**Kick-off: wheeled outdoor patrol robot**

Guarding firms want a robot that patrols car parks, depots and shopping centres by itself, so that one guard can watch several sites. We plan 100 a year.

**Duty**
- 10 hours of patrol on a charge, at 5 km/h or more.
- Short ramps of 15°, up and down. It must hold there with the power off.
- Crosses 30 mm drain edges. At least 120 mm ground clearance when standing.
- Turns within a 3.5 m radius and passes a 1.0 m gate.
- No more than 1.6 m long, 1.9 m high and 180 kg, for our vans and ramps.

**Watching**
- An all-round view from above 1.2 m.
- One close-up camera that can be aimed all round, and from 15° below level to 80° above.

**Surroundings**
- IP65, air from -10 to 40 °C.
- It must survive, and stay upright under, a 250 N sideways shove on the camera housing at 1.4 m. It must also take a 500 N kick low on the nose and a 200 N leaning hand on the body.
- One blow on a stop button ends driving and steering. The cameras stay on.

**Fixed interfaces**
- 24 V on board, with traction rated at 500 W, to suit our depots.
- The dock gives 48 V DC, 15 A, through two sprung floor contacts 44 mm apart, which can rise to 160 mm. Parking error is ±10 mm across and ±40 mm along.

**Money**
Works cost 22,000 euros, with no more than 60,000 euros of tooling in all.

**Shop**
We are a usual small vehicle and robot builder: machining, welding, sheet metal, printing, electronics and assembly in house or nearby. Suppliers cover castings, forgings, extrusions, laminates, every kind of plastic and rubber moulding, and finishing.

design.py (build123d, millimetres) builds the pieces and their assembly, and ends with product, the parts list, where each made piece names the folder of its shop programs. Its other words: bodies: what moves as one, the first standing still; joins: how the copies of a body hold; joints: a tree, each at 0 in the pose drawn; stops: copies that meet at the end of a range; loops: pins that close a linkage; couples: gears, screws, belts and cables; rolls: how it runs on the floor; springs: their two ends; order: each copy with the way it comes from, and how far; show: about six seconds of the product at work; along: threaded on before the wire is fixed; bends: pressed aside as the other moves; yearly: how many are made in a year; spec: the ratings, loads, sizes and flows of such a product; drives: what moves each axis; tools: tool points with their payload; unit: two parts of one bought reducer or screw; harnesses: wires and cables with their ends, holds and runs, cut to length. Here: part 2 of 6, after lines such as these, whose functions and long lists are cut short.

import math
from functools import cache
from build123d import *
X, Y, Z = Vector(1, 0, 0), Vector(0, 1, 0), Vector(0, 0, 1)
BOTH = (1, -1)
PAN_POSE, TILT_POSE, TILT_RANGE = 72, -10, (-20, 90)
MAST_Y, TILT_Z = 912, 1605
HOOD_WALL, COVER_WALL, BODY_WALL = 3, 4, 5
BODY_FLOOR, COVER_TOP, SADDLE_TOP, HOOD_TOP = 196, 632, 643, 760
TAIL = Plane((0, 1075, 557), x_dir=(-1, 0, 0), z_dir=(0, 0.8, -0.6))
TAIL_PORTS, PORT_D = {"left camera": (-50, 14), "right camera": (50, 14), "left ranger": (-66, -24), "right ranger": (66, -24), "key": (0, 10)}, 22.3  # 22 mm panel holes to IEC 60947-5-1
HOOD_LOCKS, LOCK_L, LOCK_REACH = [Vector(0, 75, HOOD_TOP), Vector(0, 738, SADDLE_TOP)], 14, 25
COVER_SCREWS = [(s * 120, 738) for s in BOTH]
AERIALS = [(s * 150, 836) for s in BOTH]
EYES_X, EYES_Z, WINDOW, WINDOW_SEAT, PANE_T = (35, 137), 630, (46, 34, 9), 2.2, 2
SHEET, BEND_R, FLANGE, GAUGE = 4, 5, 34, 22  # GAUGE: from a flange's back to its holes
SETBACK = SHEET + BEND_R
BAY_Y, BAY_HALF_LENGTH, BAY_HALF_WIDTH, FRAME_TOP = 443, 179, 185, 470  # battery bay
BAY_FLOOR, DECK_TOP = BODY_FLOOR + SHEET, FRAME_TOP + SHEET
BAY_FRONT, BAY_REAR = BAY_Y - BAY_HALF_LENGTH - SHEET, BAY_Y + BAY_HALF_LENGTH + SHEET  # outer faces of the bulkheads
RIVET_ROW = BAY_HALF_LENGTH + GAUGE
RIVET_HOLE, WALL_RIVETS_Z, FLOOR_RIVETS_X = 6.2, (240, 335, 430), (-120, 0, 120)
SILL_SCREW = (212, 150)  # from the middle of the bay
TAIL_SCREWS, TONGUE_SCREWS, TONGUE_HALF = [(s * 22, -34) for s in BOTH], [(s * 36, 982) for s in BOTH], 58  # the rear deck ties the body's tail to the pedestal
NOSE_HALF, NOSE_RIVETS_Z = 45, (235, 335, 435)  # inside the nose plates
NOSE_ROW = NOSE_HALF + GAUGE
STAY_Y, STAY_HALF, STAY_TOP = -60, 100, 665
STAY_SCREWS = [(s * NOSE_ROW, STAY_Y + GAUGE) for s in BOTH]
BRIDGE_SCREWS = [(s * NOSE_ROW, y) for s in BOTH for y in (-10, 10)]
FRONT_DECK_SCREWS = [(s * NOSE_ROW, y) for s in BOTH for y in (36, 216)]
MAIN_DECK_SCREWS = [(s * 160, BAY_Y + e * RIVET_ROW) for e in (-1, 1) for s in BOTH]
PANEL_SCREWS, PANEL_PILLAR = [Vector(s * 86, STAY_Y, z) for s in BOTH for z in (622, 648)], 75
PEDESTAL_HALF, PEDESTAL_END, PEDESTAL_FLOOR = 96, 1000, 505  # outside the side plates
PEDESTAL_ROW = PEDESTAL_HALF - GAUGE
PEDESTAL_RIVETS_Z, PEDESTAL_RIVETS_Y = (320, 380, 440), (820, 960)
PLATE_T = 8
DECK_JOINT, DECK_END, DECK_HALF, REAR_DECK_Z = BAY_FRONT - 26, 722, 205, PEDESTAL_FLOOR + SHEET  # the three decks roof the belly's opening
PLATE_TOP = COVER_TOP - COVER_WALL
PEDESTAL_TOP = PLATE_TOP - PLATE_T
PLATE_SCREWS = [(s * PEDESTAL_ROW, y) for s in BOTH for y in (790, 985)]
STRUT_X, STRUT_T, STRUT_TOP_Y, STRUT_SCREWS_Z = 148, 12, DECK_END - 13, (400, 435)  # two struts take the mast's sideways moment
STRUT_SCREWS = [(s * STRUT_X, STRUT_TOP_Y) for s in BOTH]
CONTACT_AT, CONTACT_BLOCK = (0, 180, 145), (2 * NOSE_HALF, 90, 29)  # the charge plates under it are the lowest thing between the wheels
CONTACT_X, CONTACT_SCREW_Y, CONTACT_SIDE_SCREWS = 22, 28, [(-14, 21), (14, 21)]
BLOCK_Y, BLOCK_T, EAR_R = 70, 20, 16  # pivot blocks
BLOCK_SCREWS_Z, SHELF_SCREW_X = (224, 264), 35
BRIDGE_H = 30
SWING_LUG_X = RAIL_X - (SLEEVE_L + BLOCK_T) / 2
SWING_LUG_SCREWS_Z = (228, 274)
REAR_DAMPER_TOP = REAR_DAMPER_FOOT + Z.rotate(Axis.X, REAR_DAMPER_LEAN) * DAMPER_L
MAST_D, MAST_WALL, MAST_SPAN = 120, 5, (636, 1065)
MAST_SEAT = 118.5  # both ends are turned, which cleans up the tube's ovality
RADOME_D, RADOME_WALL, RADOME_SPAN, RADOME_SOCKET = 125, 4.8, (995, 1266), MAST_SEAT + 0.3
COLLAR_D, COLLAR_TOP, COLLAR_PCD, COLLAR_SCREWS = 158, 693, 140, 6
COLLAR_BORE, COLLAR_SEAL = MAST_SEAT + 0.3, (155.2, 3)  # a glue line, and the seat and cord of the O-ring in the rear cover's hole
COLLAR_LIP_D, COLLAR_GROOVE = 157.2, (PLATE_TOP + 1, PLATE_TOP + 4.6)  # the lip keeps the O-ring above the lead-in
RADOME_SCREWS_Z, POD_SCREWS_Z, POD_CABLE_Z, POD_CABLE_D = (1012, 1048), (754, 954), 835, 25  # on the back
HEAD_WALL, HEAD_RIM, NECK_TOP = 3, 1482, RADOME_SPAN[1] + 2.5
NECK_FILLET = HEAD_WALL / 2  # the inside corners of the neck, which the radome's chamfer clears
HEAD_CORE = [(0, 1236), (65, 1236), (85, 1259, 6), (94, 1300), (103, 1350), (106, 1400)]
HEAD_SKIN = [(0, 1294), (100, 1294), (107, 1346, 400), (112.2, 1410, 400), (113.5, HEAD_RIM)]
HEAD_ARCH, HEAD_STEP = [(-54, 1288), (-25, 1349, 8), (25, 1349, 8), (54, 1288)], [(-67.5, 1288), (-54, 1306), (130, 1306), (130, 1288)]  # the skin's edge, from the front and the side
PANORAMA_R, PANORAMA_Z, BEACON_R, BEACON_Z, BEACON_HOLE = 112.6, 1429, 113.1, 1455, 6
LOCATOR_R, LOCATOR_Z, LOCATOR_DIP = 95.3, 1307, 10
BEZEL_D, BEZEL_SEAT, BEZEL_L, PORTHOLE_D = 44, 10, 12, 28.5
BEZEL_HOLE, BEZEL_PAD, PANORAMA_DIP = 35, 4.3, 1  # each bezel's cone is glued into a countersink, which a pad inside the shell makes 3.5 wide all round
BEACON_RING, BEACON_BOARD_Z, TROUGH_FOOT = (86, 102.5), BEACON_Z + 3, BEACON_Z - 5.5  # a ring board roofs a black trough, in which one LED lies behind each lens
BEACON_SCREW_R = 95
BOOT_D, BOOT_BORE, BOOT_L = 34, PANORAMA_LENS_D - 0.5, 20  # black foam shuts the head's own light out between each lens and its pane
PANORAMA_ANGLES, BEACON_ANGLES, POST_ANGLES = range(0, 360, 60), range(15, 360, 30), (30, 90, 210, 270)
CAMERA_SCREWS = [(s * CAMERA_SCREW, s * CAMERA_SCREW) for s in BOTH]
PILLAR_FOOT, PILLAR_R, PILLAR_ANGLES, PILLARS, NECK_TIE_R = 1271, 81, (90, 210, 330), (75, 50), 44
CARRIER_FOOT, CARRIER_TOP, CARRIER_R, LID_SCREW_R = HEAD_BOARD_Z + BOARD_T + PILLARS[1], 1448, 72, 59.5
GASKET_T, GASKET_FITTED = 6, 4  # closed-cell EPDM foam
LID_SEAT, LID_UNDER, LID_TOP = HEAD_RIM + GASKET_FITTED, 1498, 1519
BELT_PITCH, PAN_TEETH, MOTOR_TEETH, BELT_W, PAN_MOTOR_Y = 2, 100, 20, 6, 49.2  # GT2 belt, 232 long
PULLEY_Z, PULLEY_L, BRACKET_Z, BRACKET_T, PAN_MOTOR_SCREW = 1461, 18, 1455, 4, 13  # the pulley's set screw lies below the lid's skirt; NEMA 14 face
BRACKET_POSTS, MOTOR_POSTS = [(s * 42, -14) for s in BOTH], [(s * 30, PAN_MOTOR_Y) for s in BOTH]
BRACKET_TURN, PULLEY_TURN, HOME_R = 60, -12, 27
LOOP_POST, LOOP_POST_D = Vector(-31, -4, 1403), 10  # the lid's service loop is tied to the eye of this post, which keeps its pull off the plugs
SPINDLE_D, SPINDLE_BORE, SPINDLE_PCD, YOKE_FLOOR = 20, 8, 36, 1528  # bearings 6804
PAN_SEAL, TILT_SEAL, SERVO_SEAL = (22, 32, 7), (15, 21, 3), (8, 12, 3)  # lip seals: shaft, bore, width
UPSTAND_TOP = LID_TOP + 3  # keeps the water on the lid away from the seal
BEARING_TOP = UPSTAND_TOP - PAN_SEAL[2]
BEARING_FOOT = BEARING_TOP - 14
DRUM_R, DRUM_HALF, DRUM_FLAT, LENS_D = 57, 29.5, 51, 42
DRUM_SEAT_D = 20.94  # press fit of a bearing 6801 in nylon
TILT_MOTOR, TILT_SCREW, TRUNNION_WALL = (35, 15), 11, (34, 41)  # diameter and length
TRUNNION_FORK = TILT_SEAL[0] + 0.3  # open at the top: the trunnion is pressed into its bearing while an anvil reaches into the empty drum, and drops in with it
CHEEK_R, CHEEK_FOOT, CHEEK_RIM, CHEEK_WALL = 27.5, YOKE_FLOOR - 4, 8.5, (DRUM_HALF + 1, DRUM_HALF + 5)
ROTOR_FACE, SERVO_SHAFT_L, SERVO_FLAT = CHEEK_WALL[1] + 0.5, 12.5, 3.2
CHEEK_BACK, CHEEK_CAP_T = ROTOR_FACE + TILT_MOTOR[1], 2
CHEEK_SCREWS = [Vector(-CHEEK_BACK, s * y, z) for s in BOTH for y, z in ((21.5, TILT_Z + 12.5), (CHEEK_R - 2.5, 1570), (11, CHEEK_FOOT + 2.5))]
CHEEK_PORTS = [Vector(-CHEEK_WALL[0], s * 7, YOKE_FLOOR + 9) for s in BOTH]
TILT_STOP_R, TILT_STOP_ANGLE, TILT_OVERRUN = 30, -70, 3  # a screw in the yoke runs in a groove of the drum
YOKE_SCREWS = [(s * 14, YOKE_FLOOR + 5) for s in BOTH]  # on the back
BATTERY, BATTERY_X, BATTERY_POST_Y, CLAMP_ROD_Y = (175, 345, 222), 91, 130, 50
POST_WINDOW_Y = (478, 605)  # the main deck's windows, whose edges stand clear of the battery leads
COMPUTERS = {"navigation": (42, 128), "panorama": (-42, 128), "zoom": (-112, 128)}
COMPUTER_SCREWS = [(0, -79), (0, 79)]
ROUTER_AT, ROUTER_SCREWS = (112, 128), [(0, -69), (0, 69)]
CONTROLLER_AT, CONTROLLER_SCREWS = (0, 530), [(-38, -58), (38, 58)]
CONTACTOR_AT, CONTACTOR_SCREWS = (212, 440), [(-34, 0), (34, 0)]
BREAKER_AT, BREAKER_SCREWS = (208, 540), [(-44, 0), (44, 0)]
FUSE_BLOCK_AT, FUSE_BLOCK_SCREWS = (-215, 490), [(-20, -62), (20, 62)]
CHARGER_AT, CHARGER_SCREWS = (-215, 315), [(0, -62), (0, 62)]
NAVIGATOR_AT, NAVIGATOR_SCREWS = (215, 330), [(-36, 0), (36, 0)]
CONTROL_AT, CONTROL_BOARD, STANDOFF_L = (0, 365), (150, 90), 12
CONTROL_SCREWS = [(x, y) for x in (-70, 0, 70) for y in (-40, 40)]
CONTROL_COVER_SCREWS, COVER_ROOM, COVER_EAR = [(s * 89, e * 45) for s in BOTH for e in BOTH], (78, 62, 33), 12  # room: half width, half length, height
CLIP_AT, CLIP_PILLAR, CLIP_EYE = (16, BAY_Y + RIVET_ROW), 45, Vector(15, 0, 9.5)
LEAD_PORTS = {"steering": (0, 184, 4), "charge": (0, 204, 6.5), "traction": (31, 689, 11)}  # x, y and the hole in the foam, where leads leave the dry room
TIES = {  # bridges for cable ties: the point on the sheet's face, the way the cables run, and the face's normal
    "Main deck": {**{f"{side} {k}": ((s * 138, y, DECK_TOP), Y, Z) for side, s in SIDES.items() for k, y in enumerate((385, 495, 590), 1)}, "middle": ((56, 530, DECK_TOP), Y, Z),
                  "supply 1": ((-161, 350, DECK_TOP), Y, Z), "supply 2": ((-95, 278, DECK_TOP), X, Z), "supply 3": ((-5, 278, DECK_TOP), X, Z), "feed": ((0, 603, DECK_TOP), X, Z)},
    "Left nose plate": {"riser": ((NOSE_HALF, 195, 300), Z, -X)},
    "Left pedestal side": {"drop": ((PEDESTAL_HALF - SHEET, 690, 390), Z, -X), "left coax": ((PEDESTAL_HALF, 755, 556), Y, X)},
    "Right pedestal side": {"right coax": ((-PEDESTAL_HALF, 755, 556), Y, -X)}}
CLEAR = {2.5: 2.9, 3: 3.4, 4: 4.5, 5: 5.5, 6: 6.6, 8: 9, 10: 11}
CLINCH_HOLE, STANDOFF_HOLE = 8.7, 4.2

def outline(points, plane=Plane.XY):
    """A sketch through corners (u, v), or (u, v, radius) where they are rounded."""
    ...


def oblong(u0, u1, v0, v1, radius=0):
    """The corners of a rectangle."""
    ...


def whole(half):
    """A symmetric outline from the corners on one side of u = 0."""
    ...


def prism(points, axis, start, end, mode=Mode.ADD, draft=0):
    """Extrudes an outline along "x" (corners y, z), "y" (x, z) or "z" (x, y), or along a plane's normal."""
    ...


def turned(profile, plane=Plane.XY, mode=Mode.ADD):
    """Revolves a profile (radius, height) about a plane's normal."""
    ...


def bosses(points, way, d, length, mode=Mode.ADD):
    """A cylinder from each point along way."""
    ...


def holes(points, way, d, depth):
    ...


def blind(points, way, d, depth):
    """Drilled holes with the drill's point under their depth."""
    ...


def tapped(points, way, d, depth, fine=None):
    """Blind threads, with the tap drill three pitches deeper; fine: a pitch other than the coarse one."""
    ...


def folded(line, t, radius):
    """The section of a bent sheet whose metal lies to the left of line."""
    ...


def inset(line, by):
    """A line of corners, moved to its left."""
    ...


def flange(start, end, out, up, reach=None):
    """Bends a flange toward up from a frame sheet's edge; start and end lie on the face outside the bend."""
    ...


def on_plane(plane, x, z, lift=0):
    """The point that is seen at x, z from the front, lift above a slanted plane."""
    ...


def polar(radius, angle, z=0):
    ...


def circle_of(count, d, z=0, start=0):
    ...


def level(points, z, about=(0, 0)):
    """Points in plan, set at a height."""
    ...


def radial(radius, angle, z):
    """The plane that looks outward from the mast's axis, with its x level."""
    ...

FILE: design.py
# ================================================================ Mast and head, about the mast's axis
COLLAR = [(54, PLATE_TOP), (COLLAR_LIP_D / 2 - 0.3, PLATE_TOP), (COLLAR_LIP_D / 2, PLATE_TOP + 0.3), (COLLAR_LIP_D / 2, COLLAR_GROOVE[1]), (COLLAR_D / 2, COLLAR_GROOVE[1] + 0.4), (COLLAR_D / 2, 650), (76, 653), (76, 664),
          (69, 671), (69, 682), (66, 685), (66, 691), (64, COLLAR_TOP), (COLLAR_BORE / 2 + 1, COLLAR_TOP), (COLLAR_BORE / 2, COLLAR_TOP - 1), (COLLAR_BORE / 2, MAST_SPAN[0]), (54, MAST_SPAN[0])]
MAST_PINS = [radial(69, angle, 676.5) for angle in (70, 110)]  # screws on the back pin the glued tube
COLLAR_THREADS = (circle_of(COLLAR_SCREWS, COLLAR_PCD, PLATE_TOP, 30), Z, 8, 16)


def make_mast_collar():
    with BuildPart() as collar:
        turned(COLLAR)
        turned(oblong(COLLAR_SEAL[0] / 2, COLLAR_D / 2, *COLLAR_GROOVE), mode=Mode.SUBTRACT)
        tapped(*COLLAR_THREADS)
        for pin in MAST_PINS:
            holes([pin.origin], -pin.z_dir, CLEAR[6], 12)
    return collar.part


def mast_end(end, shoulder):
    r, inward = MAST_SEAT / 2, math.copysign(1, shoulder - end)
    return [(MAST_D / 2 - MAST_WALL, end), (r - 1, end), (r, end + inward), (r, shoulder), (MAST_D / 2, shoulder + inward)]


MAST_TUBE = mast_end(MAST_SPAN[0], COLLAR_TOP) + mast_end(MAST_SPAN[1], RADOME_SPAN[0])[::-1]


def make_mast_tube():
    with BuildPart() as tube:
        turned(MAST_TUBE)
        for pin in MAST_PINS:
            holes([pin.origin], -pin.z_dir, 6, 18)
        holes([(0, MAST_D / 2, z) for z in RADOME_SCREWS_Z + POD_SCREWS_Z], -Y, 4, 10)
        holes([(0, MAST_D / 2, POD_CABLE_Z)], -Y, POD_CABLE_D, 10)
    return tube.part


RADOME = [(RADOME_SOCKET / 2 + 0.6, RADOME_SPAN[0]), (RADOME_D / 2, RADOME_SPAN[0]), (RADOME_D / 2, RADOME_SPAN[1] - NECK_FILLET), (RADOME_D / 2 - NECK_FILLET, RADOME_SPAN[1]),
          *((RADOME_D / 2 - RADOME_WALL, z) for z in (RADOME_SPAN[1], MAST_SPAN[1])),
          *((RADOME_SOCKET / 2, z) for z in (MAST_SPAN[1], RADOME_SPAN[0] + 0.6))]  # the socket's shoulder rests on the mast tube


def make_radome_tube():
    with BuildPart() as tube:
        turned(RADOME)
        holes([(0, RADOME_D / 2, z) for z in RADOME_SCREWS_Z], -Y, CLEAR[4], 8)
    return tube.part


POD_BACK = [(112, 853), (88, 944)]  # the slope that carries the loudspeaker
SPEAKER_FACE = Plane((Vector(0, *POD_BACK[0]) + Vector(0, *POD_BACK[1])) / 2, x_dir=-X, z_dir=(Vector(0, *POD_BACK[1]) - Vector(0, *POD_BACK[0])).cross(X))
CALL_BUTTON_AT, MICROPHONE_AT, POD_WALL, POD_SEAT = (0, 86, 780), (0, 86, 806), 3, 66
# The pod's saddle squeezes a foam gasket on to the mast until the bosses round its two screws land
POD_GASKET_T, SADDLE_D = 3, MAST_D + 4
POD_WINDOWS = [(24, 826, 936), (17, 766, 830)]  # in the saddle: half width, foot, top
POD_GASKET = [(32, 819, 943), (23, 743, 968)]  # half angle round the mast, foot, top
POD_GASKET_OPENINGS = [*((round(math.degrees(math.asin(2 * half / SADDLE_D))), *span) for half, *span in POD_WINDOWS), *((5, z - 5, z + 5) for z in POD_SCREWS_Z)]


def make_intercom_pod():
    with BuildPart() as pod:
        prism([(40, 818), (98, 818, 8), (*POD_BACK[0], 12), (*POD_BACK[1], 6), (40, 944)], "x", -34, 34)
        fillet(pod.edges().filter_by(lambda e: abs(e.center().X) > 33 and e.center().Y > 41), 5)
        prism([(40, 742), (74, 742, 4), (86, 762, 4), (86, 830), (80, 950, 4), (70, 969, 4), (40, 969)], "x", -25, 25)
        with BuildPart(mode=Mode.SUBTRACT):
            prism([(30, 821), (96, 821, 5), (109, 853, 9), (85.7, 941, 3), (30, 941)], "x", -30, 30)
            prism(oblong(30, 86 - POD_WALL, 764, 830), "x", -22, 22)
            holes([(0, 0, 700)], Z, SADDLE_D + 2 * POD_WALL, 300)
        for half, foot, top in POD_WINDOWS:
            prism(oblong(-half, half, foot, top, 2), "y", 30, 70, Mode.SUBTRACT)
        holes([(0, 0, 700)], Z, SADDLE_D, 300)
        bosses([(0, POD_SEAT, z) for z in POD_SCREWS_Z], -Y, 9, 10)
        holes([(0, 0, 700)], Z, MAST_D, 300)
        holes([(0, 0, z) for z in POD_SCREWS_Z], Y, CLEAR[4], 100)
        holes([(0, POD_SEAT, z) for z in POD_SCREWS_Z], Y, 9.6, 30)
        holes([SPEAKER_FACE.from_local_coords(p) for p in [(0, 0, 1), *circle_of(6, 16, 1), *circle_of(12, 32, 1)]], -SPEAKER_FACE.z_dir, 4, 6)
        holes([CALL_BUTTON_AT], -Y, 16.2, 5)
        holes([MICROPHONE_AT], -Y, 10.2, 5)
    return pod.part


def make_pod_gasket():
    with BuildPart() as gasket:
        for patches, mode in ((POD_GASKET, Mode.ADD), (POD_GASKET_OPENINGS, Mode.SUBTRACT)):
            for half, foot, top in patches:
                revolve(outline(oblong(MAST_D / 2, MAST_D / 2 + POD_GASKET_T, foot, top), radial(0, -half, 0)), Axis.Z, 2 * half, mode=mode)
    return gasket.part


PORTS = [Plane(Location(radial(*place)) * Rot(dip, 0, 0)) for *place, dip in (*((PANORAMA_R, angle, PANORAMA_Z, PANORAMA_DIP) for angle in PANORAMA_ANGLES), (LOCATOR_R, -90, LOCATOR_Z, LOCATOR_DIP))]
BEACONS = [radial(BEACON_R, angle, BEACON_Z) for angle in BEACON_ANGLES]
BEACON_HOLES = [([plane.origin + plane.z_dir], -plane.z_dir, BEACON_HOLE, 12) for plane in BEACONS]


def pillars(z):
    return [polar(PILLAR_R, angle, z) for angle in PILLAR_ANGLES]


def head_form(wall):
    """The head as a solid, less a wall all round."""
    core, coat = inset(HEAD_CORE, wall), inset(HEAD_SKIN, wall)
    with BuildPart() as form:
        turned([*coat, (0, coat[-1][1])])
        prism(inset(HEAD_ARCH, wall), "y", -130, 0, Mode.SUBTRACT)
        prism(inset(HEAD_STEP, wall), "x", -130, 130, Mode.SUBTRACT)
        turned([*core, (0, core[-1][1])])
    return form.part


def head_moulding():
    with BuildPart() as shell:
        add(head_form(0))
        with BuildPart(mode=Mode.SUBTRACT) as room:  # the room inside, less the bezels' pads, the neck and the pillars' bosses
            add(head_form(HEAD_WALL))
            for port in PORTS:
                prism(oblong(-BEZEL_D / 2, BEZEL_D / 2, -70, BEZEL_D / 2), port, -BEZEL_PAD, 10, Mode.SUBTRACT)
            turned([(0, 1236), (65.4, 1236), (65, NECK_TOP, NECK_FILLET + NECK_TOP - RADOME_SPAN[1]), (0, NECK_TOP)], mode=Mode.SUBTRACT)
            fillet(room.edges().sort_by(Axis.Z)[0], NECK_FILLET)
            for angle in PILLAR_ANGLES:
                prism(oblong(PILLAR_R - 4.2, 95, -4.2, 4.2, 4), Plane.XY.rotated((0, 0, angle)), 1246, PILLAR_FOOT, Mode.SUBTRACT, draft=1)
        turned([(0, 1236), (62.9, 1236), (62.6, RADOME_SPAN[1], NECK_FILLET), (NECK_TIE_R, RADOME_SPAN[1]), (NECK_TIE_R, NECK_TOP), (0, NECK_TOP)], mode=Mode.SUBTRACT)
        holes(pillars(PILLAR_FOOT), -Z, 4, 10)
        for angle in PILLAR_ANGLES:  # pins for the ties that carry the mast's cables
            turned([(0, 0), (2, 0), (1.7, 10), (0, 10)], Plane(polar(NECK_TIE_R + 2.3, angle, NECK_TOP)))
    return shell.part


def make_head_shell():
    with BuildPart() as shell:
        add(head_moulding())
        for port in PORTS:
            turned([(0, 1), (BEZEL_D / 2 + 1, 1), (BEZEL_HOLE / 2, (BEZEL_HOLE - BEZEL_D) / 2), (BEZEL_HOLE / 2, -BEZEL_L), (0, -BEZEL_L)], port, Mode.SUBTRACT)
        for drilled in BEACON_HOLES:
            holes(*drilled)
    return shell.part


BEZEL = [(PORT_D / 2 + 0.5, -BEZEL_L), (BEZEL_HOLE / 2 - 0.6, -BEZEL_L), (BEZEL_HOLE / 2 - 0.1, 0.5 - BEZEL_L), (BEZEL_HOLE / 2 - 0.1, (BEZEL_HOLE - BEZEL_D) / 2), (BEZEL_D / 2 - 2.1, -2),
         (BEZEL_D / 2 - 2.1, -1.7), (18.5, -1.7), (14.7, -5.5), (14.7, -BEZEL_SEAT), (PORT_D / 2, -BEZEL_SEAT), (PORT_D / 2, 0.5 - BEZEL_L)]


def make_lens_bezel():
    with BuildPart() as bezel:
        turned(BEZEL)
    return bezel.part


def make_lid_gasket():
    with BuildPart() as gasket:
        turned(oblong(107, 113.8, 0, GASKET_T))
    return gasket.part


LID = [(14, LID_UNDER), (94, LID_UNDER), (103, 1493), (107, LID_SEAT), (113.7, LID_SEAT), (114.2, LID_SEAT - 1), (114.2, 1470.4), (114.6, 1470), (115.6, 1470), (116, 1470.4),
       (116, 1486), (115, 1488), (112, 1491), (111, 1491), (111, 1499), (70, LID_TOP),
       (21, LID_TOP), (19, UPSTAND_TOP), (16.5, UPSTAND_TOP), (15.99, UPSTAND_TOP - 0.5), (15.99, BEARING_FOOT), (14, BEARING_FOOT)]  # bore 32 N7 for bearings 6804 and the seal
LID_THREADS = ([p.rotate(Axis.Z, BRACKET_TURN) for p in level(BRACKET_POSTS + MOTOR_POSTS, LID_UNDER)], Z, 4, 10)
LID_SCREWS = [polar(LID_SCREW_R, angle, LID_TOP) for angle in POST_ANGLES]


def make_head_lid():
    with BuildPart() as lid:
        turned(LID)
        holes(LID_SCREWS, -Z, CLEAR[4], LID_TOP - LID_UNDER)
        tapped(*LID_THREADS)
    return lid.part


def make_yoke_cover():
    with BuildPart() as cover:
        turned([(0, 1521), (66.5, 1521), (62, 1634, 46), (32, 1661, 20), (0, 1661)])
        prism(whole([(68, 1520), (52, 1665)]), "y", -70, 70, Mode.INTERSECT)
        with BuildPart(mode=Mode.SUBTRACT):
            turned([(0, 1520), (64, 1520), (59.5, 1633, 44), (31, 1658.5, 18), (0, 1658.5)])
            prism(whole([(65.5, 1520), (49.5, 1665)]), "y", -70, 70, Mode.INTERSECT)
            for s, half, corner in ((1, 20, 18), (-1, CHEEK_R + 0.5, CHEEK_R)):  # inner walls of the cheeks
                prism(whole([(0, 1670), (70, 1670), (70, 1545), (half, 1545), (half, TILT_Z + half, corner), (0, TILT_Z + half)]), "x", s * (DRUM_HALF + 1), s * (DRUM_HALF + 3), Mode.SUBTRACT)
        prism(whole([(DRUM_HALF + 1, YOKE_FLOOR + 11, 10), (DRUM_HALF + 1, 1670)]), "y", -70, 70, Mode.SUBTRACT)
        holes([(x, 55, z) for x, z in YOKE_SCREWS], Y, 3.2, 15)
        holes([(x, 64.3, z) for x, z in YOKE_SCREWS], Y, 6.5, 5)
    return cover.part


# The drum lies along z, the tilt axis, and looks along x; y is up.
DRUM_SCREW_ANGLES = (70, 130, 190, 250, 310)
DRUM_SCREWS = [polar(46, angle, DRUM_HALF) for angle in DRUM_SCREW_ANGLES]
ZOOM_SCREWS, ZOOM_BLOCK = [(-22, 0), (30, 0)], (-30, 44, 21, 20)  # back, front, half height, half width
DRUM_LID_T, DRUM_GASKET_T = 3.5, 2
DRUM_LEDGE = DRUM_HALF - DRUM_LID_T - 0.65 * DRUM_GASKET_T
INFRARED = Plane((34, 34.5, 0), Y, X)  # the lamp shines along the lens's axis


def drum_room(by, start, end, mode=Mode.ADD, bossed=False):
    """The outline of the lid's recess, made smaller all round; bossed: less the bosses of the lid's screws."""
    with BuildSketch(Plane.XY.offset(start)) as room:
        Circle(52 - by)
        for x, y in ((DRUM_FLAT - 2, -50), (INFRARED.origin.X - 2, INFRARED.origin.Y - 8.5)):
            with Locations((x - by, y - by)):
                Rectangle(40, 100, align=Align.MIN, mode=Mode.SUBTRACT)
        for angle in DRUM_SCREW_ANGLES if bossed else ():
            with Locations(polar(52, angle)):
                SlotCenterToCenter(12, 11, rotation=angle, mode=Mode.SUBTRACT)
    extrude(room.sketch, amount=end - start, dir=Z, mode=mode)


def make_camera_drum():
    inner, boss = DRUM_HALF - 2.5, TILT_SEAL[2]
    with BuildPart() as drum:
        turned([(0, -DRUM_HALF), (53.5, -DRUM_HALF), (DRUM_R + 1.5, 0, 110), (53.5, DRUM_HALF), (0, DRUM_HALF)])
        for z in range(-18, 19, 6):  # ribs over the top
            revolve(outline(oblong(DRUM_R - 1.4 - z * z / 220, 62, z - 1.3, z + 1.3), radial(0, -35, 0)), Axis.Z, 110, mode=Mode.SUBTRACT)
        prism(oblong(DRUM_FLAT, 70, -40, 40), "z", -40, 40, Mode.SUBTRACT)
        turned([(0, -3), (LENS_D / 2 + 3, -3), (LENS_D / 2 + 2.5, 0.8), (0, 0.8)], radial(DRUM_FLAT, 0, 0))
        drum_room(2, -inner, DRUM_LEDGE - 3, Mode.SUBTRACT, bossed=True)
        drum_room(4, 0, DRUM_LEDGE, Mode.SUBTRACT, bossed=True)
        drum_room(0, DRUM_LEDGE, DRUM_HALF, Mode.SUBTRACT)
        bosses([p - Z * DRUM_LID_T for p in DRUM_SCREWS], -Z, 5, 2)  # the lid lands on these, which sets the gasket's squeeze
        bosses([Z * (-DRUM_HALF - boss)], Z, 27, boss + 6.5)
        track = Edge.make_circle(TILT_STOP_R, start_angle=TILT_STOP_ANGLE - TILT_RANGE[1] - TILT_OVERRUN, end_angle=TILT_STOP_ANGLE - TILT_RANGE[0] + TILT_OVERRUN)
        for wide, deep, mode in ((9, 6.5, Mode.ADD), (4.4, 5.2, Mode.SUBTRACT)):  # the stop's groove, in a rib
            with BuildSketch(Plane.XY.offset(-DRUM_HALF)):
                SlotArc(track, wide)
            extrude(amount=deep, dir=Z, mode=mode)
        holes(DRUM_SCREWS, -Z, 1.7, 10)
        turned([(0, -6), (17, -6), (17, -2), (LENS_D / 2 + 0.5, -2), (LENS_D / 2 + 0.5, 1), (0, 1)], radial(DRUM_FLAT, 0, 0), Mode.SUBTRACT)
        turned([(0, -boss), (11, -boss), (DRUM_SEAT_D / 2, 0.5 - boss), (DRUM_SEAT_D / 2, 5), (9, 5), (9, 8), (0, 8)], Plane.XY.offset(-DRUM_HALF), Mode.SUBTRACT)
        prism(oblong(-7, 7, -26, 26, 2), INFRARED, 0, 25, Mode.SUBTRACT)
        holes([INFRARED.origin], -INFRARED.z_dir, 6, 6)
    return drum.part


def make_drum_gasket():
    with BuildPart() as gasket:
        drum_room(0.3, 0, DRUM_GASKET_T)
        drum_room(4, 0, DRUM_GASKET_T, Mode.SUBTRACT, bossed=True)
        holes(DRUM_SCREWS, -Z, 5.2, DRUM_HALF)
    return gasket.part


def make_drum_lid():
    with BuildPart() as lid:
        drum_room(0.3, DRUM_HALF - DRUM_LID_T, DRUM_HALF)
        bosses(level(ZOOM_SCREWS, DRUM_HALF), -Z, 11, DRUM_HALF - ZOOM_BLOCK[3])
        bosses([Z * DRUM_HALF], -Z, 16, DRUM_HALF - ZOOM_BLOCK[3] - 0.3)
        with BuildSketch(Plane.XY.offset(DRUM_HALF)):  # a blind socket, tight on the servo's shaft and its flat
            Circle(SERVO_SEAL[0] / 2 - 0.04)
            split(bisect_by=Plane.YZ.offset(SERVO_FLAT), keep=Keep.BOTTOM)
        extrude(amount=SERVO_SHAFT_L + DRUM_HALF - ROTOR_FACE + 0.5, dir=-Z, mode=Mode.SUBTRACT)
        turned([(0, 0), (SERVO_SEAL[0] / 2 + 0.5, 0), (SERVO_FLAT - 0.2, 1.5), (0, 1.5)], Plane(Z * DRUM_HALF, z_dir=-Z), Mode.SUBTRACT)
        holes(level(ZOOM_SCREWS, DRUM_HALF), -Z, CLEAR[3], 12)
        holes(level(ZOOM_SCREWS, DRUM_HALF), -Z, 7.6, 7.5)
        holes(DRUM_SCREWS, -Z, 2.6, 5)
        holes(DRUM_SCREWS, -Z, 4.8, 2)
    return lid.part


TILT_STOP = Plane((TRUNNION_WALL[1], 0, TILT_Z), -Y, -X).from_local_coords(polar(TILT_STOP_R, TILT_STOP_ANGLE))
CHEEK_LEDGE, CHEEK_GASKET_W, WIRE_SEAL_L = CHEEK_BACK - 0.7 * DRUM_GASKET_T, 3, 6  # the cap lands on the rim, which sets the gasket's squeeze
SERVO_SEAL_SEAT, SERVO_SEAT_D = Vector(-CHEEK_WALL[1], 0, TILT_Z), SERVO_SEAL[1] - 0.05


def cheek_outline(by, start, end, mode=Mode.ADD):
    """The outline of the servo's box, made smaller all round, between two distances from the pan axis."""
    with BuildSketch(Plane.YZ.offset(-start)) as section:
        with BuildLine():
            half, foot = CHEEK_R - by, CHEEK_FOOT + by
            FilletPolyline((-half, TILT_Z), (-half, foot), (half, foot), (half, TILT_Z), radius=CHEEK_RIM + 2 - by)
            CenterArc((0, TILT_Z), half, 0, 180)
        make_face()
    extrude(section.sketch, amount=end - start, dir=-X, mode=mode)


def make_yoke_frame():
    with BuildPart() as frame:
        prism(whole([(70, YOKE_FLOOR), (70, YOKE_FLOOR + 11), (52, YOKE_FLOOR + 11, 14), (40, 1557)]), "x", -29, 29)  # the scooped chin under the drum
        holes([(-30, 0, TILT_Z)], X, 2 * DRUM_R + 6, 60)
        prism(whole([(50, YOKE_FLOOR + 3), (50, YOKE_FLOOR + 9), (20, YOKE_FLOOR + 9), (15, YOKE_FLOOR + 13)]), "x", -30, 30, Mode.SUBTRACT)
        bosses([(0, 0, YOKE_FLOOR)], Z, 126, 40, Mode.INTERSECT)
        prism(oblong(-CHEEK_WALL[1], TRUNNION_WALL[1], -18, 18), "z", YOKE_FLOOR, YOKE_FLOOR + 3)
        prism(whole([(18, YOKE_FLOOR), (18, TILT_Z + 18, 17)]), "x", *TRUNNION_WALL)
        prism(oblong(-7, 7, YOKE_FLOOR + 3, YOKE_FLOOR + 21, 3), "x", 30, 60, Mode.SUBTRACT)  # way for the leads
        holes([(30, y, 1574) for y in (-2, 8)], X, 4, 20)  # for a cable tie
        cheek_outline(0, CHEEK_WALL[0], CHEEK_BACK)
        cheek_outline(CHEEK_RIM, CHEEK_WALL[1], CHEEK_BACK, Mode.SUBTRACT)
        cheek_outline(CHEEK_RIM - CHEEK_GASKET_W - 0.3, CHEEK_LEDGE, CHEEK_BACK, Mode.SUBTRACT)
        bosses(CHEEK_PORTS, -X, SPINDLE_BORE + 4, WIRE_SEAL_L)
        holes(CHEEK_PORTS, -X, SPINDLE_BORE, WIRE_SEAL_L)
        holes([SERVO_SEAL_SEAT], X, SERVO_SEAL[0] + 2, 5)
        turned([(0, 0), (SERVO_SEAT_D / 2 + 0.3, 0), (SERVO_SEAT_D / 2, 0.3), (SERVO_SEAT_D / 2, SERVO_SEAL[2]), (0, SERVO_SEAL[2])], Plane(SERVO_SEAL_SEAT, z_dir=X), Mode.SUBTRACT)
        holes(CHEEK_SCREWS, X, 1.7, 9)
        holes([(0, 0, YOKE_FLOOR)], Z, 16, 3)
        holes(circle_of(4, SPINDLE_PCD, YOKE_FLOOR, 45), Z, CLEAR[3], 3)
        holes(circle_of(4, SPINDLE_PCD, YOKE_FLOOR + 3, 45), Z, 6.5, 25)
        holes([(0, 0, TILT_Z)], X, TRUNNION_FORK, 60)
        prism(whole([(TRUNNION_FORK / 2, TILT_Z), (TRUNNION_FORK / 2, TILT_Z + 13), (TRUNNION_FORK / 2 + 3, TILT_Z + 19)]), "x", *TRUNNION_WALL, Mode.SUBTRACT)
        holes([(0, s * TILT_SCREW, TILT_Z) for s in BOTH], X, 1.7, 60)
        holes([TILT_STOP], -X, 2.3, 8)
        holes([(x, 70, z) for x, z in YOKE_SCREWS], -Y, 2.3, 20)
    return frame.part


def make_cheek_gasket():
    with BuildPart() as gasket:
        cheek_outline(CHEEK_RIM - CHEEK_GASKET_W, CHEEK_LEDGE, CHEEK_LEDGE + DRUM_GASKET_T)
        cheek_outline(CHEEK_RIM, CHEEK_LEDGE, CHEEK_LEDGE + DRUM_GASKET_T, Mode.SUBTRACT)
    return gasket.part


def make_cheek_cap():  # it carries the servo's stator and spreads its heat
    with BuildPart() as cap:
        cheek_outline(0, CHEEK_BACK, CHEEK_BACK + CHEEK_CAP_T)
        holes(CHEEK_SCREWS, -X, 2.4, CHEEK_CAP_T)
        holes([(-CHEEK_BACK, s * TILT_SCREW, TILT_Z) for s in BOTH], -X, CLEAR[3], CHEEK_CAP_T)
    return cap.part


TRUNNION_L = TRUNNION_WALL[1] - DRUM_HALF + 8
TRUNNION = [(4.5, 0), (5.5, 0), (6.003, 0.5), (6.003, 5), (TILT_SEAL[0] / 2 - 0.5, 5), (TILT_SEAL[0] / 2, 5.5), (TILT_SEAL[0] / 2, TRUNNION_L - 3), (15, TRUNNION_L - 3), (15, TRUNNION_L - 0.5), (14.5, TRUNNION_L),
            (5, TRUNNION_L), (4, TRUNNION_L - 1), (4, 0.5)]  # 12 k5 for a bearing 6801


def make_tilt_trunnion():
    with BuildPart() as trunnion:
        turned(TRUNNION)
        holes(circle_of(2, 2 * TILT_SCREW), Z, 2.5, 20)
    return trunnion.part


COUPLING_D, COUPLING_L = 11, 8  # a silicone sleeve turns the slip ring, and takes up what the two are out of line
SPINDLE = [(COUPLING_D / 2 + 0.5, PULLEY_Z), (9.5, PULLEY_Z), (9.99, PULLEY_Z + 0.5), (9.99, BEARING_FOOT - 0.5), (SPINDLE_D / 2 + 0.004, BEARING_FOOT), (SPINDLE_D / 2 + 0.004, BEARING_TOP), (PAN_SEAL[0] / 2 - 0.2, BEARING_TOP),
           (PAN_SEAL[0] / 2, BEARING_TOP + 1), (PAN_SEAL[0] / 2, UPSTAND_TOP + 1), (23, UPSTAND_TOP + 1), (23, YOKE_FLOOR), (5, YOKE_FLOOR), (SPINDLE_BORE / 2, YOKE_FLOOR - 1),
           (SPINDLE_BORE / 2, PULLEY_Z + COUPLING_L + 2), (COUPLING_D / 2, PULLEY_Z + COUPLING_L), (COUPLING_D / 2, PULLEY_Z + 0.5)]  # 20 k5 under the bearings
PULLEY_SET_SCREW, MOTOR_SET_SCREW = Vector(19, 0, 4), Vector(6.5, 0, 5.5)
SPINDLE_DIMPLE = ([polar(SPINDLE_D / 2 + 0.5, PULLEY_TURN, PULLEY_Z + PULLEY_SET_SCREW.Z)], polar(-1, PULLEY_TURN), 4.2, 1.15)  # takes the pulley's set screw


def make_pan_spindle():
    with BuildPart() as spindle:
        turned(SPINDLE)
        holes(circle_of(4, SPINDLE_PCD, YOKE_FLOOR, 45), -Z, 3, 6)
        blind(*SPINDLE_DIMPLE)
    return spindle.part


def pan_motor_screws(z):
    return level(oblong(-PAN_MOTOR_SCREW, PAN_MOTOR_SCREW, -PAN_MOTOR_SCREW, PAN_MOTOR_SCREW), z, (0, PAN_MOTOR_Y))

def make_pan_bracket():
    top = BRACKET_Z + BRACKET_T
    with BuildPart() as bracket:
        prism(whole([(8, -35, 6), (49, -21, 6), (49, -7, 6), (10, 14, 6)]), "z", BRACKET_Z, top)
        bosses(level(BRACKET_POSTS, BRACKET_Z), Z, 11, LID_UNDER - BRACKET_Z)
        bosses([LOOP_POST - Z * 2], Z, LOOP_POST_D, top - LOOP_POST.Z + 2)
        prism(oblong(-2.5, 2.5, 2, 5), Plane(LOOP_POST, Y, X), -LOOP_POST_D, LOOP_POST_D, Mode.SUBTRACT)
        holes(level(BRACKET_POSTS, BRACKET_Z), Z, CLEAR[4], LID_UNDER - BRACKET_Z)
        for points, d in (([(0, 0)], 10), ([(9, 0), (-9, 0)], 1.7), ([(0, -HOME_R)], 6.2)):
            holes(level(points, top), -Z, d, BRACKET_T)
    return bracket.part


def make_motor_bracket():  # its slots set the belt's tension
    with BuildPart() as bracket:
        prism(whole([(18, PAN_MOTOR_Y - 18, 4), (38, PAN_MOTOR_Y - 11, 5), (38, PAN_MOTOR_Y + 9, 8), (18, PAN_MOTOR_Y + 18, 4)]), "z", BRACKET_Z, BRACKET_Z + BRACKET_T)
        for wide, mode in ((11, Mode.ADD), (CLEAR[4], Mode.SUBTRACT)):
            with BuildSketch(Plane.XY.offset(BRACKET_Z)), Locations(*MOTOR_POSTS):
                SlotCenterToCenter(3, wide, rotation=90)
            extrude(amount=LID_UNDER - BRACKET_Z, mode=mode)
        holes(pan_motor_screws(BRACKET_Z), Z, CLEAR[3], BRACKET_T)
        holes([(0, PAN_MOTOR_Y, BRACKET_Z)], Z, 22.3, BRACKET_T)
    return bracket.part


def beacon_screws(z):
    return circle_of(3, 2 * BEACON_SCREW_R, z, 60)


def make_camera_carrier():
    posts, (inner, outer) = [polar(LID_SCREW_R, angle, LID_UNDER) for angle in POST_ANGLES], BEACON_RING
    with BuildPart() as carrier:
        with BuildSketch(Plane.XY.offset(CARRIER_FOOT)):
            RegularPolygon(CARRIER_R, 6, major_radius=False, rotation=30)
            RegularPolygon(CARRIER_R - 3, 6, major_radius=False, rotation=30, mode=Mode.SUBTRACT)
        extrude(amount=CARRIER_TOP - CARRIER_FOOT)
        for angle in PANORAMA_ANGLES:
            seat = radial(CARRIER_R + 3, angle, PANORAMA_Z)
            screws = [seat.from_local_coords(p) for p in CAMERA_SCREWS]
            bosses(screws, -seat.z_dir, 5.5, 4)
            holes(screws, -seat.z_dir, 1.7, 7)
            prism(oblong(-7, 7, -12, 12, 3), seat, -7, 0, Mode.SUBTRACT)
        bosses(pillars(CARRIER_FOOT), Z, 11, CARRIER_TOP - CARRIER_FOOT)
        for angle in POST_ANGLES:
            prism([(LID_SCREW_R, 1460), (81, 1415), (81, CARRIER_TOP), (76, CARRIER_TOP), (LID_SCREW_R, LID_UNDER - 2)], radial(0, angle - 90, 0), -2, 2)
        turned([(inner, TROUGH_FOOT), (outer, TROUGH_FOOT), (outer, BEACON_BOARD_Z), (outer - 2, BEACON_BOARD_Z), (outer - 2, TROUGH_FOOT + 1.5),
                (inner + 1.5, TROUGH_FOOT + 1.5), (inner + 1.5, BEACON_BOARD_Z), (inner, BEACON_BOARD_Z)])
        for angle in BEACON_ANGLES:
            prism(whole([(BEACON_HOLE / 2, -BEACON_HOLE / 2, 2.5), (BEACON_HOLE / 2, BEACON_HOLE)]), radial(outer, angle, BEACON_Z), -3, 1, Mode.SUBTRACT)
        for angle in PANORAMA_ANGLES:
            prism([(81, CARRIER_TOP - 14), (outer - 2, TROUGH_FOOT), (outer - 2, TROUGH_FOOT + 1), (inner + 1, TROUGH_FOOT + 1), (inner - 1, CARRIER_TOP), (81, CARRIER_TOP)], radial(0, angle - 60, 0), -1.5, 1.5)
        bosses(beacon_screws(BEACON_BOARD_Z), -Z, 7, BEACON_BOARD_Z - TROUGH_FOOT)
        holes(beacon_screws(BEACON_BOARD_Z), -Z, 2.3, BEACON_BOARD_Z - TROUGH_FOOT)
        bosses(posts, -Z, 11, 41)
        holes(posts, -Z, 5, 10)
        holes(pillars(CARRIER_FOOT), Z, CLEAR[3], 3)
        holes(pillars(CARRIER_FOOT + 3), Z, 6.5, 50)
    return carrier.part


def make_lens_boot():
    with BuildPart() as boot:
        turned(oblong(BOOT_BORE / 2, BOOT_D / 2, 0, BOOT_L))
    return boot.part


def make_porthole():
    with BuildPart() as pane:
        bosses([(0, 0, 0)], Z, PORTHOLE_D, PANE_T)
    return pane.part


def make_zoom_window():
    with BuildPart() as pane:
        bosses([(0, 0, 0)], Z, LENS_D, PANE_T)
    return pane.part


# ================================================================ Frame, on the body's datum
def tie_bridges(piece):
    """Two slots for each cable tie."""
    for at, along, up in TIES[piece].values():
        for s in BOTH:
            prism(oblong(-4, 4, s * 6 - 2, s * 6 + 2, 1), Plane(at, along, up), -SHEET, 0, Mode.SUBTRACT)


def make_battery_tray():
    half, reach = BAY_HALF_WIDTH + SHEET, BAY_HALF_LENGTH + FLANGE
    with BuildPart() as tray:
        prism(folded([(-half, FRAME_TOP), (-half, BODY_FLOOR), (half, BODY_FLOOR), (half, FRAME_TOP)], SHEET, BEND_R), "y", -reach, reach)
        holes([(-half, e * RIVET_ROW, z) for e in BOTH for z in WALL_RIVETS_Z], X, RIVET_HOLE, 2 * half)
        holes([(x, e * RIVET_ROW, BODY_FLOOR) for e in BOTH for x in FLOOR_RIVETS_X], Z, RIVET_HOLE, SHEET)
        holes([(0, e * CLAMP_ROD_Y, BODY_FLOOR) for e in BOTH], Z, CLINCH_HOLE, SHEET)
    return tray.part


def bulkhead_pan():
    """The web, from y = 0, and its four flanges."""
    half, low, top = BAY_HALF_WIDTH - SETBACK, BAY_FLOOR + SETBACK, FRAME_TOP - SETBACK
    prism(oblong(-half, half, low, top), "y", 0, SHEET)
    for s, z in zip(BOTH, (top, low)):
        flange((s * half, 0, low), (s * half, 0, top), X * s, Y)
        flange((-half, 0, z), (half, 0, z), Z * s, Y)
    holes([(-BAY_HALF_WIDTH, GAUGE, z) for z in WALL_RIVETS_Z], X, RIVET_HOLE, 2 * BAY_HALF_WIDTH)
    holes([(x, GAUGE, BAY_FLOOR) for x in FLOOR_RIVETS_X], Z, RIVET_HOLE, SHEET)
    holes([(x, GAUGE, FRAME_TOP) for x, _ in MAIN_DECK_SCREWS[:2]], -Z, CLINCH_HOLE, SHEET)


def make_front_bulkhead():
    with BuildPart() as bulkhead:
        bulkhead_pan()
        holes([(s * NOSE_ROW, 0, z) for s in BOTH for z in NOSE_RIVETS_Z], Y, RIVET_HOLE, SHEET)
    return bulkhead.part


def make_rear_bulkhead():
    with BuildPart() as bulkhead:
        bulkhead_pan()
        holes([(s * PEDESTAL_ROW, 0, z) for s in BOTH for z in PEDESTAL_RIVETS_Z], Y, RIVET_HOLE, SHEET)
        holes([(s * SWING_LUG_X, 0, z) for s in BOTH for z in SWING_LUG_SCREWS_Z], Y, CLEAR[8], SHEET)
        holes([(s * STRUT_X, 0, z) for s in BOTH for z in STRUT_SCREWS_Z], Y, 7, SHEET)
        holes([(CLIP_AT[0], GAUGE, FRAME_TOP)], -Z, 7, SHEET)
    return bulkhead.part


def make_sill_plate():
    with BuildPart() as sill:
        prism(oblong(-230, 230, SILL_SCREW[1] - 18, BAY_HALF_LENGTH + FLANGE, 12), "z", -SHEET, 0)
        holes([(x, RIVET_ROW, 0) for x in FLOOR_RIVETS_X], -Z, RIVET_HOLE, SHEET)
        holes([(s * SILL_SCREW[0], SILL_SCREW[1], 0) for s in BOTH], -Z, CLINCH_HOLE, SHEET)
    return sill.part


def make_left_nose_plate():
    front, rear, end, top = BLOCK_Y + BLOCK_T / 2, BAY_FRONT - FLANGE, BAY_FRONT - SETBACK, FRAME_TOP - SETBACK
    ear = front - BLOCK_T - 1
    with BuildPart() as plate:
        prism([(-ear, 156, 4), (rear, 156, 4), (rear, 212, 3), (end, 212), (end, 456), (rear, 456, 2), (rear, top), (-ear, top), (-ear, 278, 1), (-front, 278, 3), (-front, 210, 3), (-ear, 210, 1)], "x", NOSE_HALF, NOSE_HALF + SHEET)
        flange((NOSE_HALF, -ear, top), (NOSE_HALF, rear, top), Z, X)
        flange((NOSE_HALF, end, 212), (NOSE_HALF, end, 456), Y, X)
        for window in (oblong(ear, front + 1, 168, 210, 1), oblong(ear, front + 1, 278, 320, 1), oblong(-8, 53, 200, 298, 12)):
            prism(window, "x", 0, 60, Mode.SUBTRACT)
        holes([(0, e * BLOCK_Y, z) for e in BOTH for z in BLOCK_SCREWS_Z], X, CLEAR[8], 60)
        holes([(0, CONTACT_AT[1] + y, CONTACT_AT[2] + z) for y, z in CONTACT_SIDE_SCREWS], X, CLEAR[6], 60)
        holes([(NOSE_ROW, BAY_FRONT, z) for z in NOSE_RIVETS_Z], -Y, RIVET_HOLE, SHEET)
        holes([(x, y, FRAME_TOP) for x, y in STAY_SCREWS + BRIDGE_SCREWS + FRONT_DECK_SCREWS if x > 0], -Z, CLINCH_HOLE, SHEET)
        tie_bridges("Left nose plate")
    return plate.part


def make_right_nose_plate():
    return mirror(make_left_nose_plate(), Plane.YZ)


def make_left_pedestal_side():
    start, top = BAY_REAR + SETBACK, PEDESTAL_TOP - SETBACK
    with BuildPart() as side:
        prism([(start, 300), (660, 300, 10), (772, 452, 30), (790, PEDESTAL_FLOOR, 10), (PEDESTAL_END, PEDESTAL_FLOOR, 5), (PEDESTAL_END, top), (760, top), (760, 600, 10), (664, 456, 10), (start, 456)], "x", PEDESTAL_HALF - SHEET, PEDESTAL_HALF)
        flange((PEDESTAL_HALF, start, 300), (PEDESTAL_HALF, start, 456), -Y, -X)
        flange((PEDESTAL_HALF, 760, top), (PEDESTAL_HALF, PEDESTAL_END, top), Z, -X)
        holes([(PEDESTAL_ROW, BAY_REAR, z) for z in PEDESTAL_RIVETS_Z], Y, RIVET_HOLE, SHEET)
        holes([(PEDESTAL_HALF, y, PEDESTAL_FLOOR + GAUGE) for y in PEDESTAL_RIVETS_Y], -X, RIVET_HOLE, SHEET)
        holes([REAR_DAMPER_TOP], -X, 24.3, 40)
        holes([(x, y, PEDESTAL_TOP) for x, y in PLATE_SCREWS if x > 0], -Z, CLINCH_HOLE, SHEET)
        tie_bridges("Left pedestal side")
    return side.part


def make_right_pedestal_side():
    return mirror(make_left_pedestal_side(), Plane.YZ)


def make_pedestal_floor():
    half, top = PEDESTAL_HALF - SHEET, PEDESTAL_FLOOR + FLANGE
    with BuildPart() as floor:
        prism(folded([(-half, top), (-half, PEDESTAL_FLOOR), (half, PEDESTAL_FLOOR), (half, top)], SHEET, BEND_R), "y", DECK_END + 2, PEDESTAL_END)
        holes(level(TONGUE_SCREWS, PEDESTAL_FLOOR), Z, CLINCH_HOLE, SHEET)
        holes([(-half, y, PEDESTAL_FLOOR + GAUGE) for y in PEDESTAL_RIVETS_Y], X, RIVET_HOLE, 2 * half)
    return floor.part


def countersunk(points, way, d, depth):
    """Holes for heads to ISO 10642."""
    for p in points:
        turned([(0, 0), (1.12 * d, 0), (CLEAR[d] / 2, 1.12 * d - CLEAR[d] / 2), (CLEAR[d] / 2, depth), (0, depth)], Plane(p, z_dir=way), Mode.SUBTRACT)


PLATE_THREADS = [*COVER_SCREWS, (0, HOOD_LOCKS[1].Y)]
COLLAR_HOLES = [p + Y * MAST_Y for p in circle_of(COLLAR_SCREWS, COLLAR_PCD, PEDESTAL_TOP, 30)]


def make_mast_plate():
    with BuildPart() as plate:
        prism(whole([(168, STRUT_TOP_Y - 15, 10), (168, 856, 10), (PEDESTAL_HALF, 900, 20), (PEDESTAL_HALF, PEDESTAL_END + 2, 10)]), "z", PEDESTAL_TOP, PLATE_TOP)
        holes([(0, MAST_Y, PLATE_TOP)], -Z, 100, PLATE_T)
        holes(level(PLATE_THREADS, PLATE_TOP), -Z, 6, PLATE_T)
        holes(level(AERIALS, PLATE_TOP), -Z, 12, PLATE_T)
        countersunk(level(PLATE_SCREWS + STRUT_SCREWS, PLATE_TOP), -Z, 6, PLATE_T)
        countersunk(COLLAR_HOLES, Z, 8, PLATE_T)
    return plate.part


STRUT_THREADS = [([(0, BAY_REAR, z) for z in STRUT_SCREWS_Z], Y, 6, 14), ([(0, STRUT_TOP_Y, PEDESTAL_TOP)], -Z, 6, 14)]


def make_mast_strut():
    front, rear = STRUT_TOP_Y - 13, STRUT_TOP_Y + 13
    with BuildPart() as strut:
        prism([(BAY_REAR, 385), (656, 385, 10), (rear, 462, 20), (rear, PEDESTAL_TOP), (front, PEDESTAL_TOP), (front, 535, 20), (660, 450, 10), (BAY_REAR, 450)], "x", -STRUT_T / 2, STRUT_T / 2)
        for threads in STRUT_THREADS:
            tapped(*threads)
    return strut.part


def make_front_stay():
    with BuildPart() as stay:
        prism(folded([(STAY_Y, STAY_TOP), (STAY_Y, DECK_TOP), (STAY_Y + FLANGE, DECK_TOP)], SHEET, BEND_R), "x", -STAY_HALF, STAY_HALF)
        for s in BOTH:
            flange((s * STAY_HALF, STAY_Y, DECK_TOP + SETBACK + 3), (s * STAY_HALF, STAY_Y, STAY_TOP), X * s, Y, 24)
        prism(oblong(-62, 62, 570, 645, 20), "y", -70, -50, Mode.SUBTRACT)
        holes(PANEL_SCREWS, Y, CLEAR[4], SHEET)
        holes(level(STAY_SCREWS, DECK_TOP), Z, CLEAR[6], SHEET)
    return stay.part


POST_TOP = HOOD_TOP - LOCK_L - DECK_TOP
HOOD_POST, HOOD_POST_THREAD = [(0, 0), (11.5, 0), (12, 0.5), (12, POST_TOP - 0.5), (11.5, POST_TOP), (0, POST_TOP)], 15


def make_hood_post():
    with BuildPart() as post:
        turned(HOOD_POST)
        for at, way in ((Vector(), Z), (Z * POST_TOP, -Z)):
            tapped([at], way, 6, HOOD_POST_THREAD)
    return post.part


FRONT_DECK_THREADS = [p for at in COMPUTERS.values() for p in level(COMPUTER_SCREWS, DECK_TOP, at)] + level(ROUTER_SCREWS, DECK_TOP, ROUTER_AT)
MAIN_DECK_THREADS = [p for at, screws in ((CONTROLLER_AT, CONTROLLER_SCREWS), (CONTACTOR_AT, CONTACTOR_SCREWS), (BREAKER_AT, BREAKER_SCREWS), (FUSE_BLOCK_AT, FUSE_BLOCK_SCREWS),
                                          (CHARGER_AT, CHARGER_SCREWS), (NAVIGATOR_AT, NAVIGATOR_SCREWS)) for p in level(screws, DECK_TOP, at)]
COVER_THREADS = level(CONTROL_COVER_SCREWS, DECK_TOP, CONTROL_AT)
BRIDGE_WINDOW = whole([(108, -21.5, 3), (108, -30.5, 3), (139, -30.5, 3), (139, 38.5, 3), (108, 38.5, 3), (108, 24, 3)])
UPRIGHTS = [(PEDESTAL_HALF - SHEET / 2, SHEET, 672), (STRUT_X, STRUT_T, 667)]  # the plates that pass the main deck: x, thickness and front edge


def make_front_deck():
    with BuildPart() as deck:
        prism(whole([(0, -176, 20), (128, -124, 15), (141, -88), (153, -58), (175, -34, 15), (183, 24, 15), (144, 60, 15), (139, 132, 15), (156, 156, 15), (DECK_HALF, 168, 5), (DECK_HALF, DECK_JOINT - 0.5)]), "z", FRAME_TOP, DECK_TOP)
        for window in (BRIDGE_WINDOW, oblong(-12, 12, 174, 214, 10)):
            prism(window, "z", FRAME_TOP, DECK_TOP, Mode.SUBTRACT)
        holes(level([*FRONT_DECK_SCREWS, *STAY_SCREWS, (0, HOOD_LOCKS[0].Y)], DECK_TOP), -Z, CLEAR[6], SHEET)
        holes(FRONT_DECK_THREADS, -Z, 4, SHEET)
    return deck.part


CAP_BEAD_W, CAP_BEAD_T = 3, 2  # elastic sealant, on which the nylon cap can grow against the deck


def make_cap_bead():
    with BuildPart() as bead:
        extrude(offset(outline(BRIDGE_WINDOW, Plane.XY.offset(DECK_TOP)), CAP_BEAD_W, mode=Mode.PRIVATE), amount=CAP_BEAD_T)
        prism(BRIDGE_WINDOW, "z", DECK_TOP, DECK_TOP + CAP_BEAD_T, Mode.SUBTRACT)
    return bead.part


def make_bridge_cap():
    with BuildPart() as cap:
        extrude(offset(outline(BRIDGE_WINDOW, Plane.XY.offset(DECK_TOP + CAP_BEAD_T)), 2, mode=Mode.PRIVATE), amount=BRIDGE_H + 6 - CAP_BEAD_T)
        prism(BRIDGE_WINDOW, "z", DECK_TOP, DECK_TOP + BRIDGE_H + 4, Mode.SUBTRACT)
    return cap.part


def make_main_deck():
    with BuildPart() as deck:
        prism(whole([(265, DECK_JOINT, 15), (265, 640, 15), (DECK_HALF, DECK_END, 5)]), "z", FRAME_TOP, DECK_TOP)
        for x, t, front in UPRIGHTS:
            for s in BOTH:
                prism(oblong(s * x - t / 2 - 1, s * x + t / 2 + 1, front, DECK_END + 5, 1), "z", FRAME_TOP, DECK_TOP, Mode.SUBTRACT)
        holes([(*LEAD_PORTS["traction"][:2], DECK_TOP)], -Z, 24, SHEET)
        for s in BOTH:  # windows over the battery posts
            prism(oblong(s * BATTERY_X - 23, s * BATTERY_X + 23, *POST_WINDOW_Y, 15), "z", FRAME_TOP, DECK_TOP, Mode.SUBTRACT)
        holes(level(MAIN_DECK_SCREWS, DECK_TOP), -Z, CLEAR[6], SHEET)
        holes(MAIN_DECK_THREADS + COVER_THREADS + level([CLIP_AT], DECK_TOP), -Z, 4, SHEET)
        holes(level(CONTROL_SCREWS, DECK_TOP, CONTROL_AT), -Z, STANDOFF_HOLE, SHEET)
        tie_bridges("Main deck")
    return deck.part


def make_rear_deck():
    """Its wings close the belly beside the pedestal; its tab holds the body's tail, and its tongue lands on the pedestal's floor."""
    knee, top = (on_plane(TAIL, 0, z, -BODY_WALL) for z in (REAR_DECK_Z, REAR_DECK_Z + 38))
    edge, inner = knee.Y - 8, PEDESTAL_HALF + 5
    with BuildPart() as deck:
        prism(whole([(TONGUE_HALF, 966, 8), (TONGUE_HALF, PEDESTAL_END + 4.5, 1), (inner, PEDESTAL_END + 4.5, 2), (inner, DECK_END + 3, 2), (DECK_HALF, DECK_END + 3, 5), (DECK_HALF, 988, 10), (125, edge, 20)]), "z", REAR_DECK_Z, REAR_DECK_Z + SHEET)
        prism(folded([(edge - 1, REAR_DECK_Z), (knee.Y, knee.Z), (top.Y, top.Z)], SHEET, BEND_R), "x", -40, 40)
        holes([TAIL.from_local_coords((*p, -BODY_WALL)) for p in TAIL_SCREWS], -TAIL.z_dir, CLINCH_HOLE, SHEET)
        with BuildSketch(Plane.XY.offset(REAR_DECK_Z)), Locations(*TONGUE_SCREWS):
            SlotOverall(13, CLEAR[6], rotation=90)
        extrude(amount=SHEET, mode=Mode.SUBTRACT)
    return deck.part


# Closed-cell foam closes the gaps between decks and body, so that all that is unsealed stands in a dry room. Each is drawn as cut, before it is squeezed.
FOAM_T, STEP_SEAL_T, SQUEEZE = 12, 20, 3.5
SIDE_SEAL_X = BAY_HALF_WIDTH + SHEET + FOAM_T / 2


def make_nose_seal():
    edge = SIDE_SEAL_X - FOAM_T / 2 + SQUEEZE
    outside = [(0, -186, 20), (128, -133, 8), (139, -93), (152, -62, 15), (184, -43, 15), (197, 34, 18), (153.5, 62, 15), (150, 146, 14), (edge, 157.5)]
    inside = [(edge, 184), (140, 172, 20), (122, 135, 20), (128, 52, 10), (164, 20, 10), (158, -26, 10), (135, -52, 10), (114, -110, 10), (0, -157, 10)]
    with BuildPart() as seal:
        prism([*outside, *inside, *((-x, *rest) for x, *rest in [*outside, *inside][-2:0:-1])], "z", FRAME_TOP - FOAM_T, FRAME_TOP)
    return seal.part
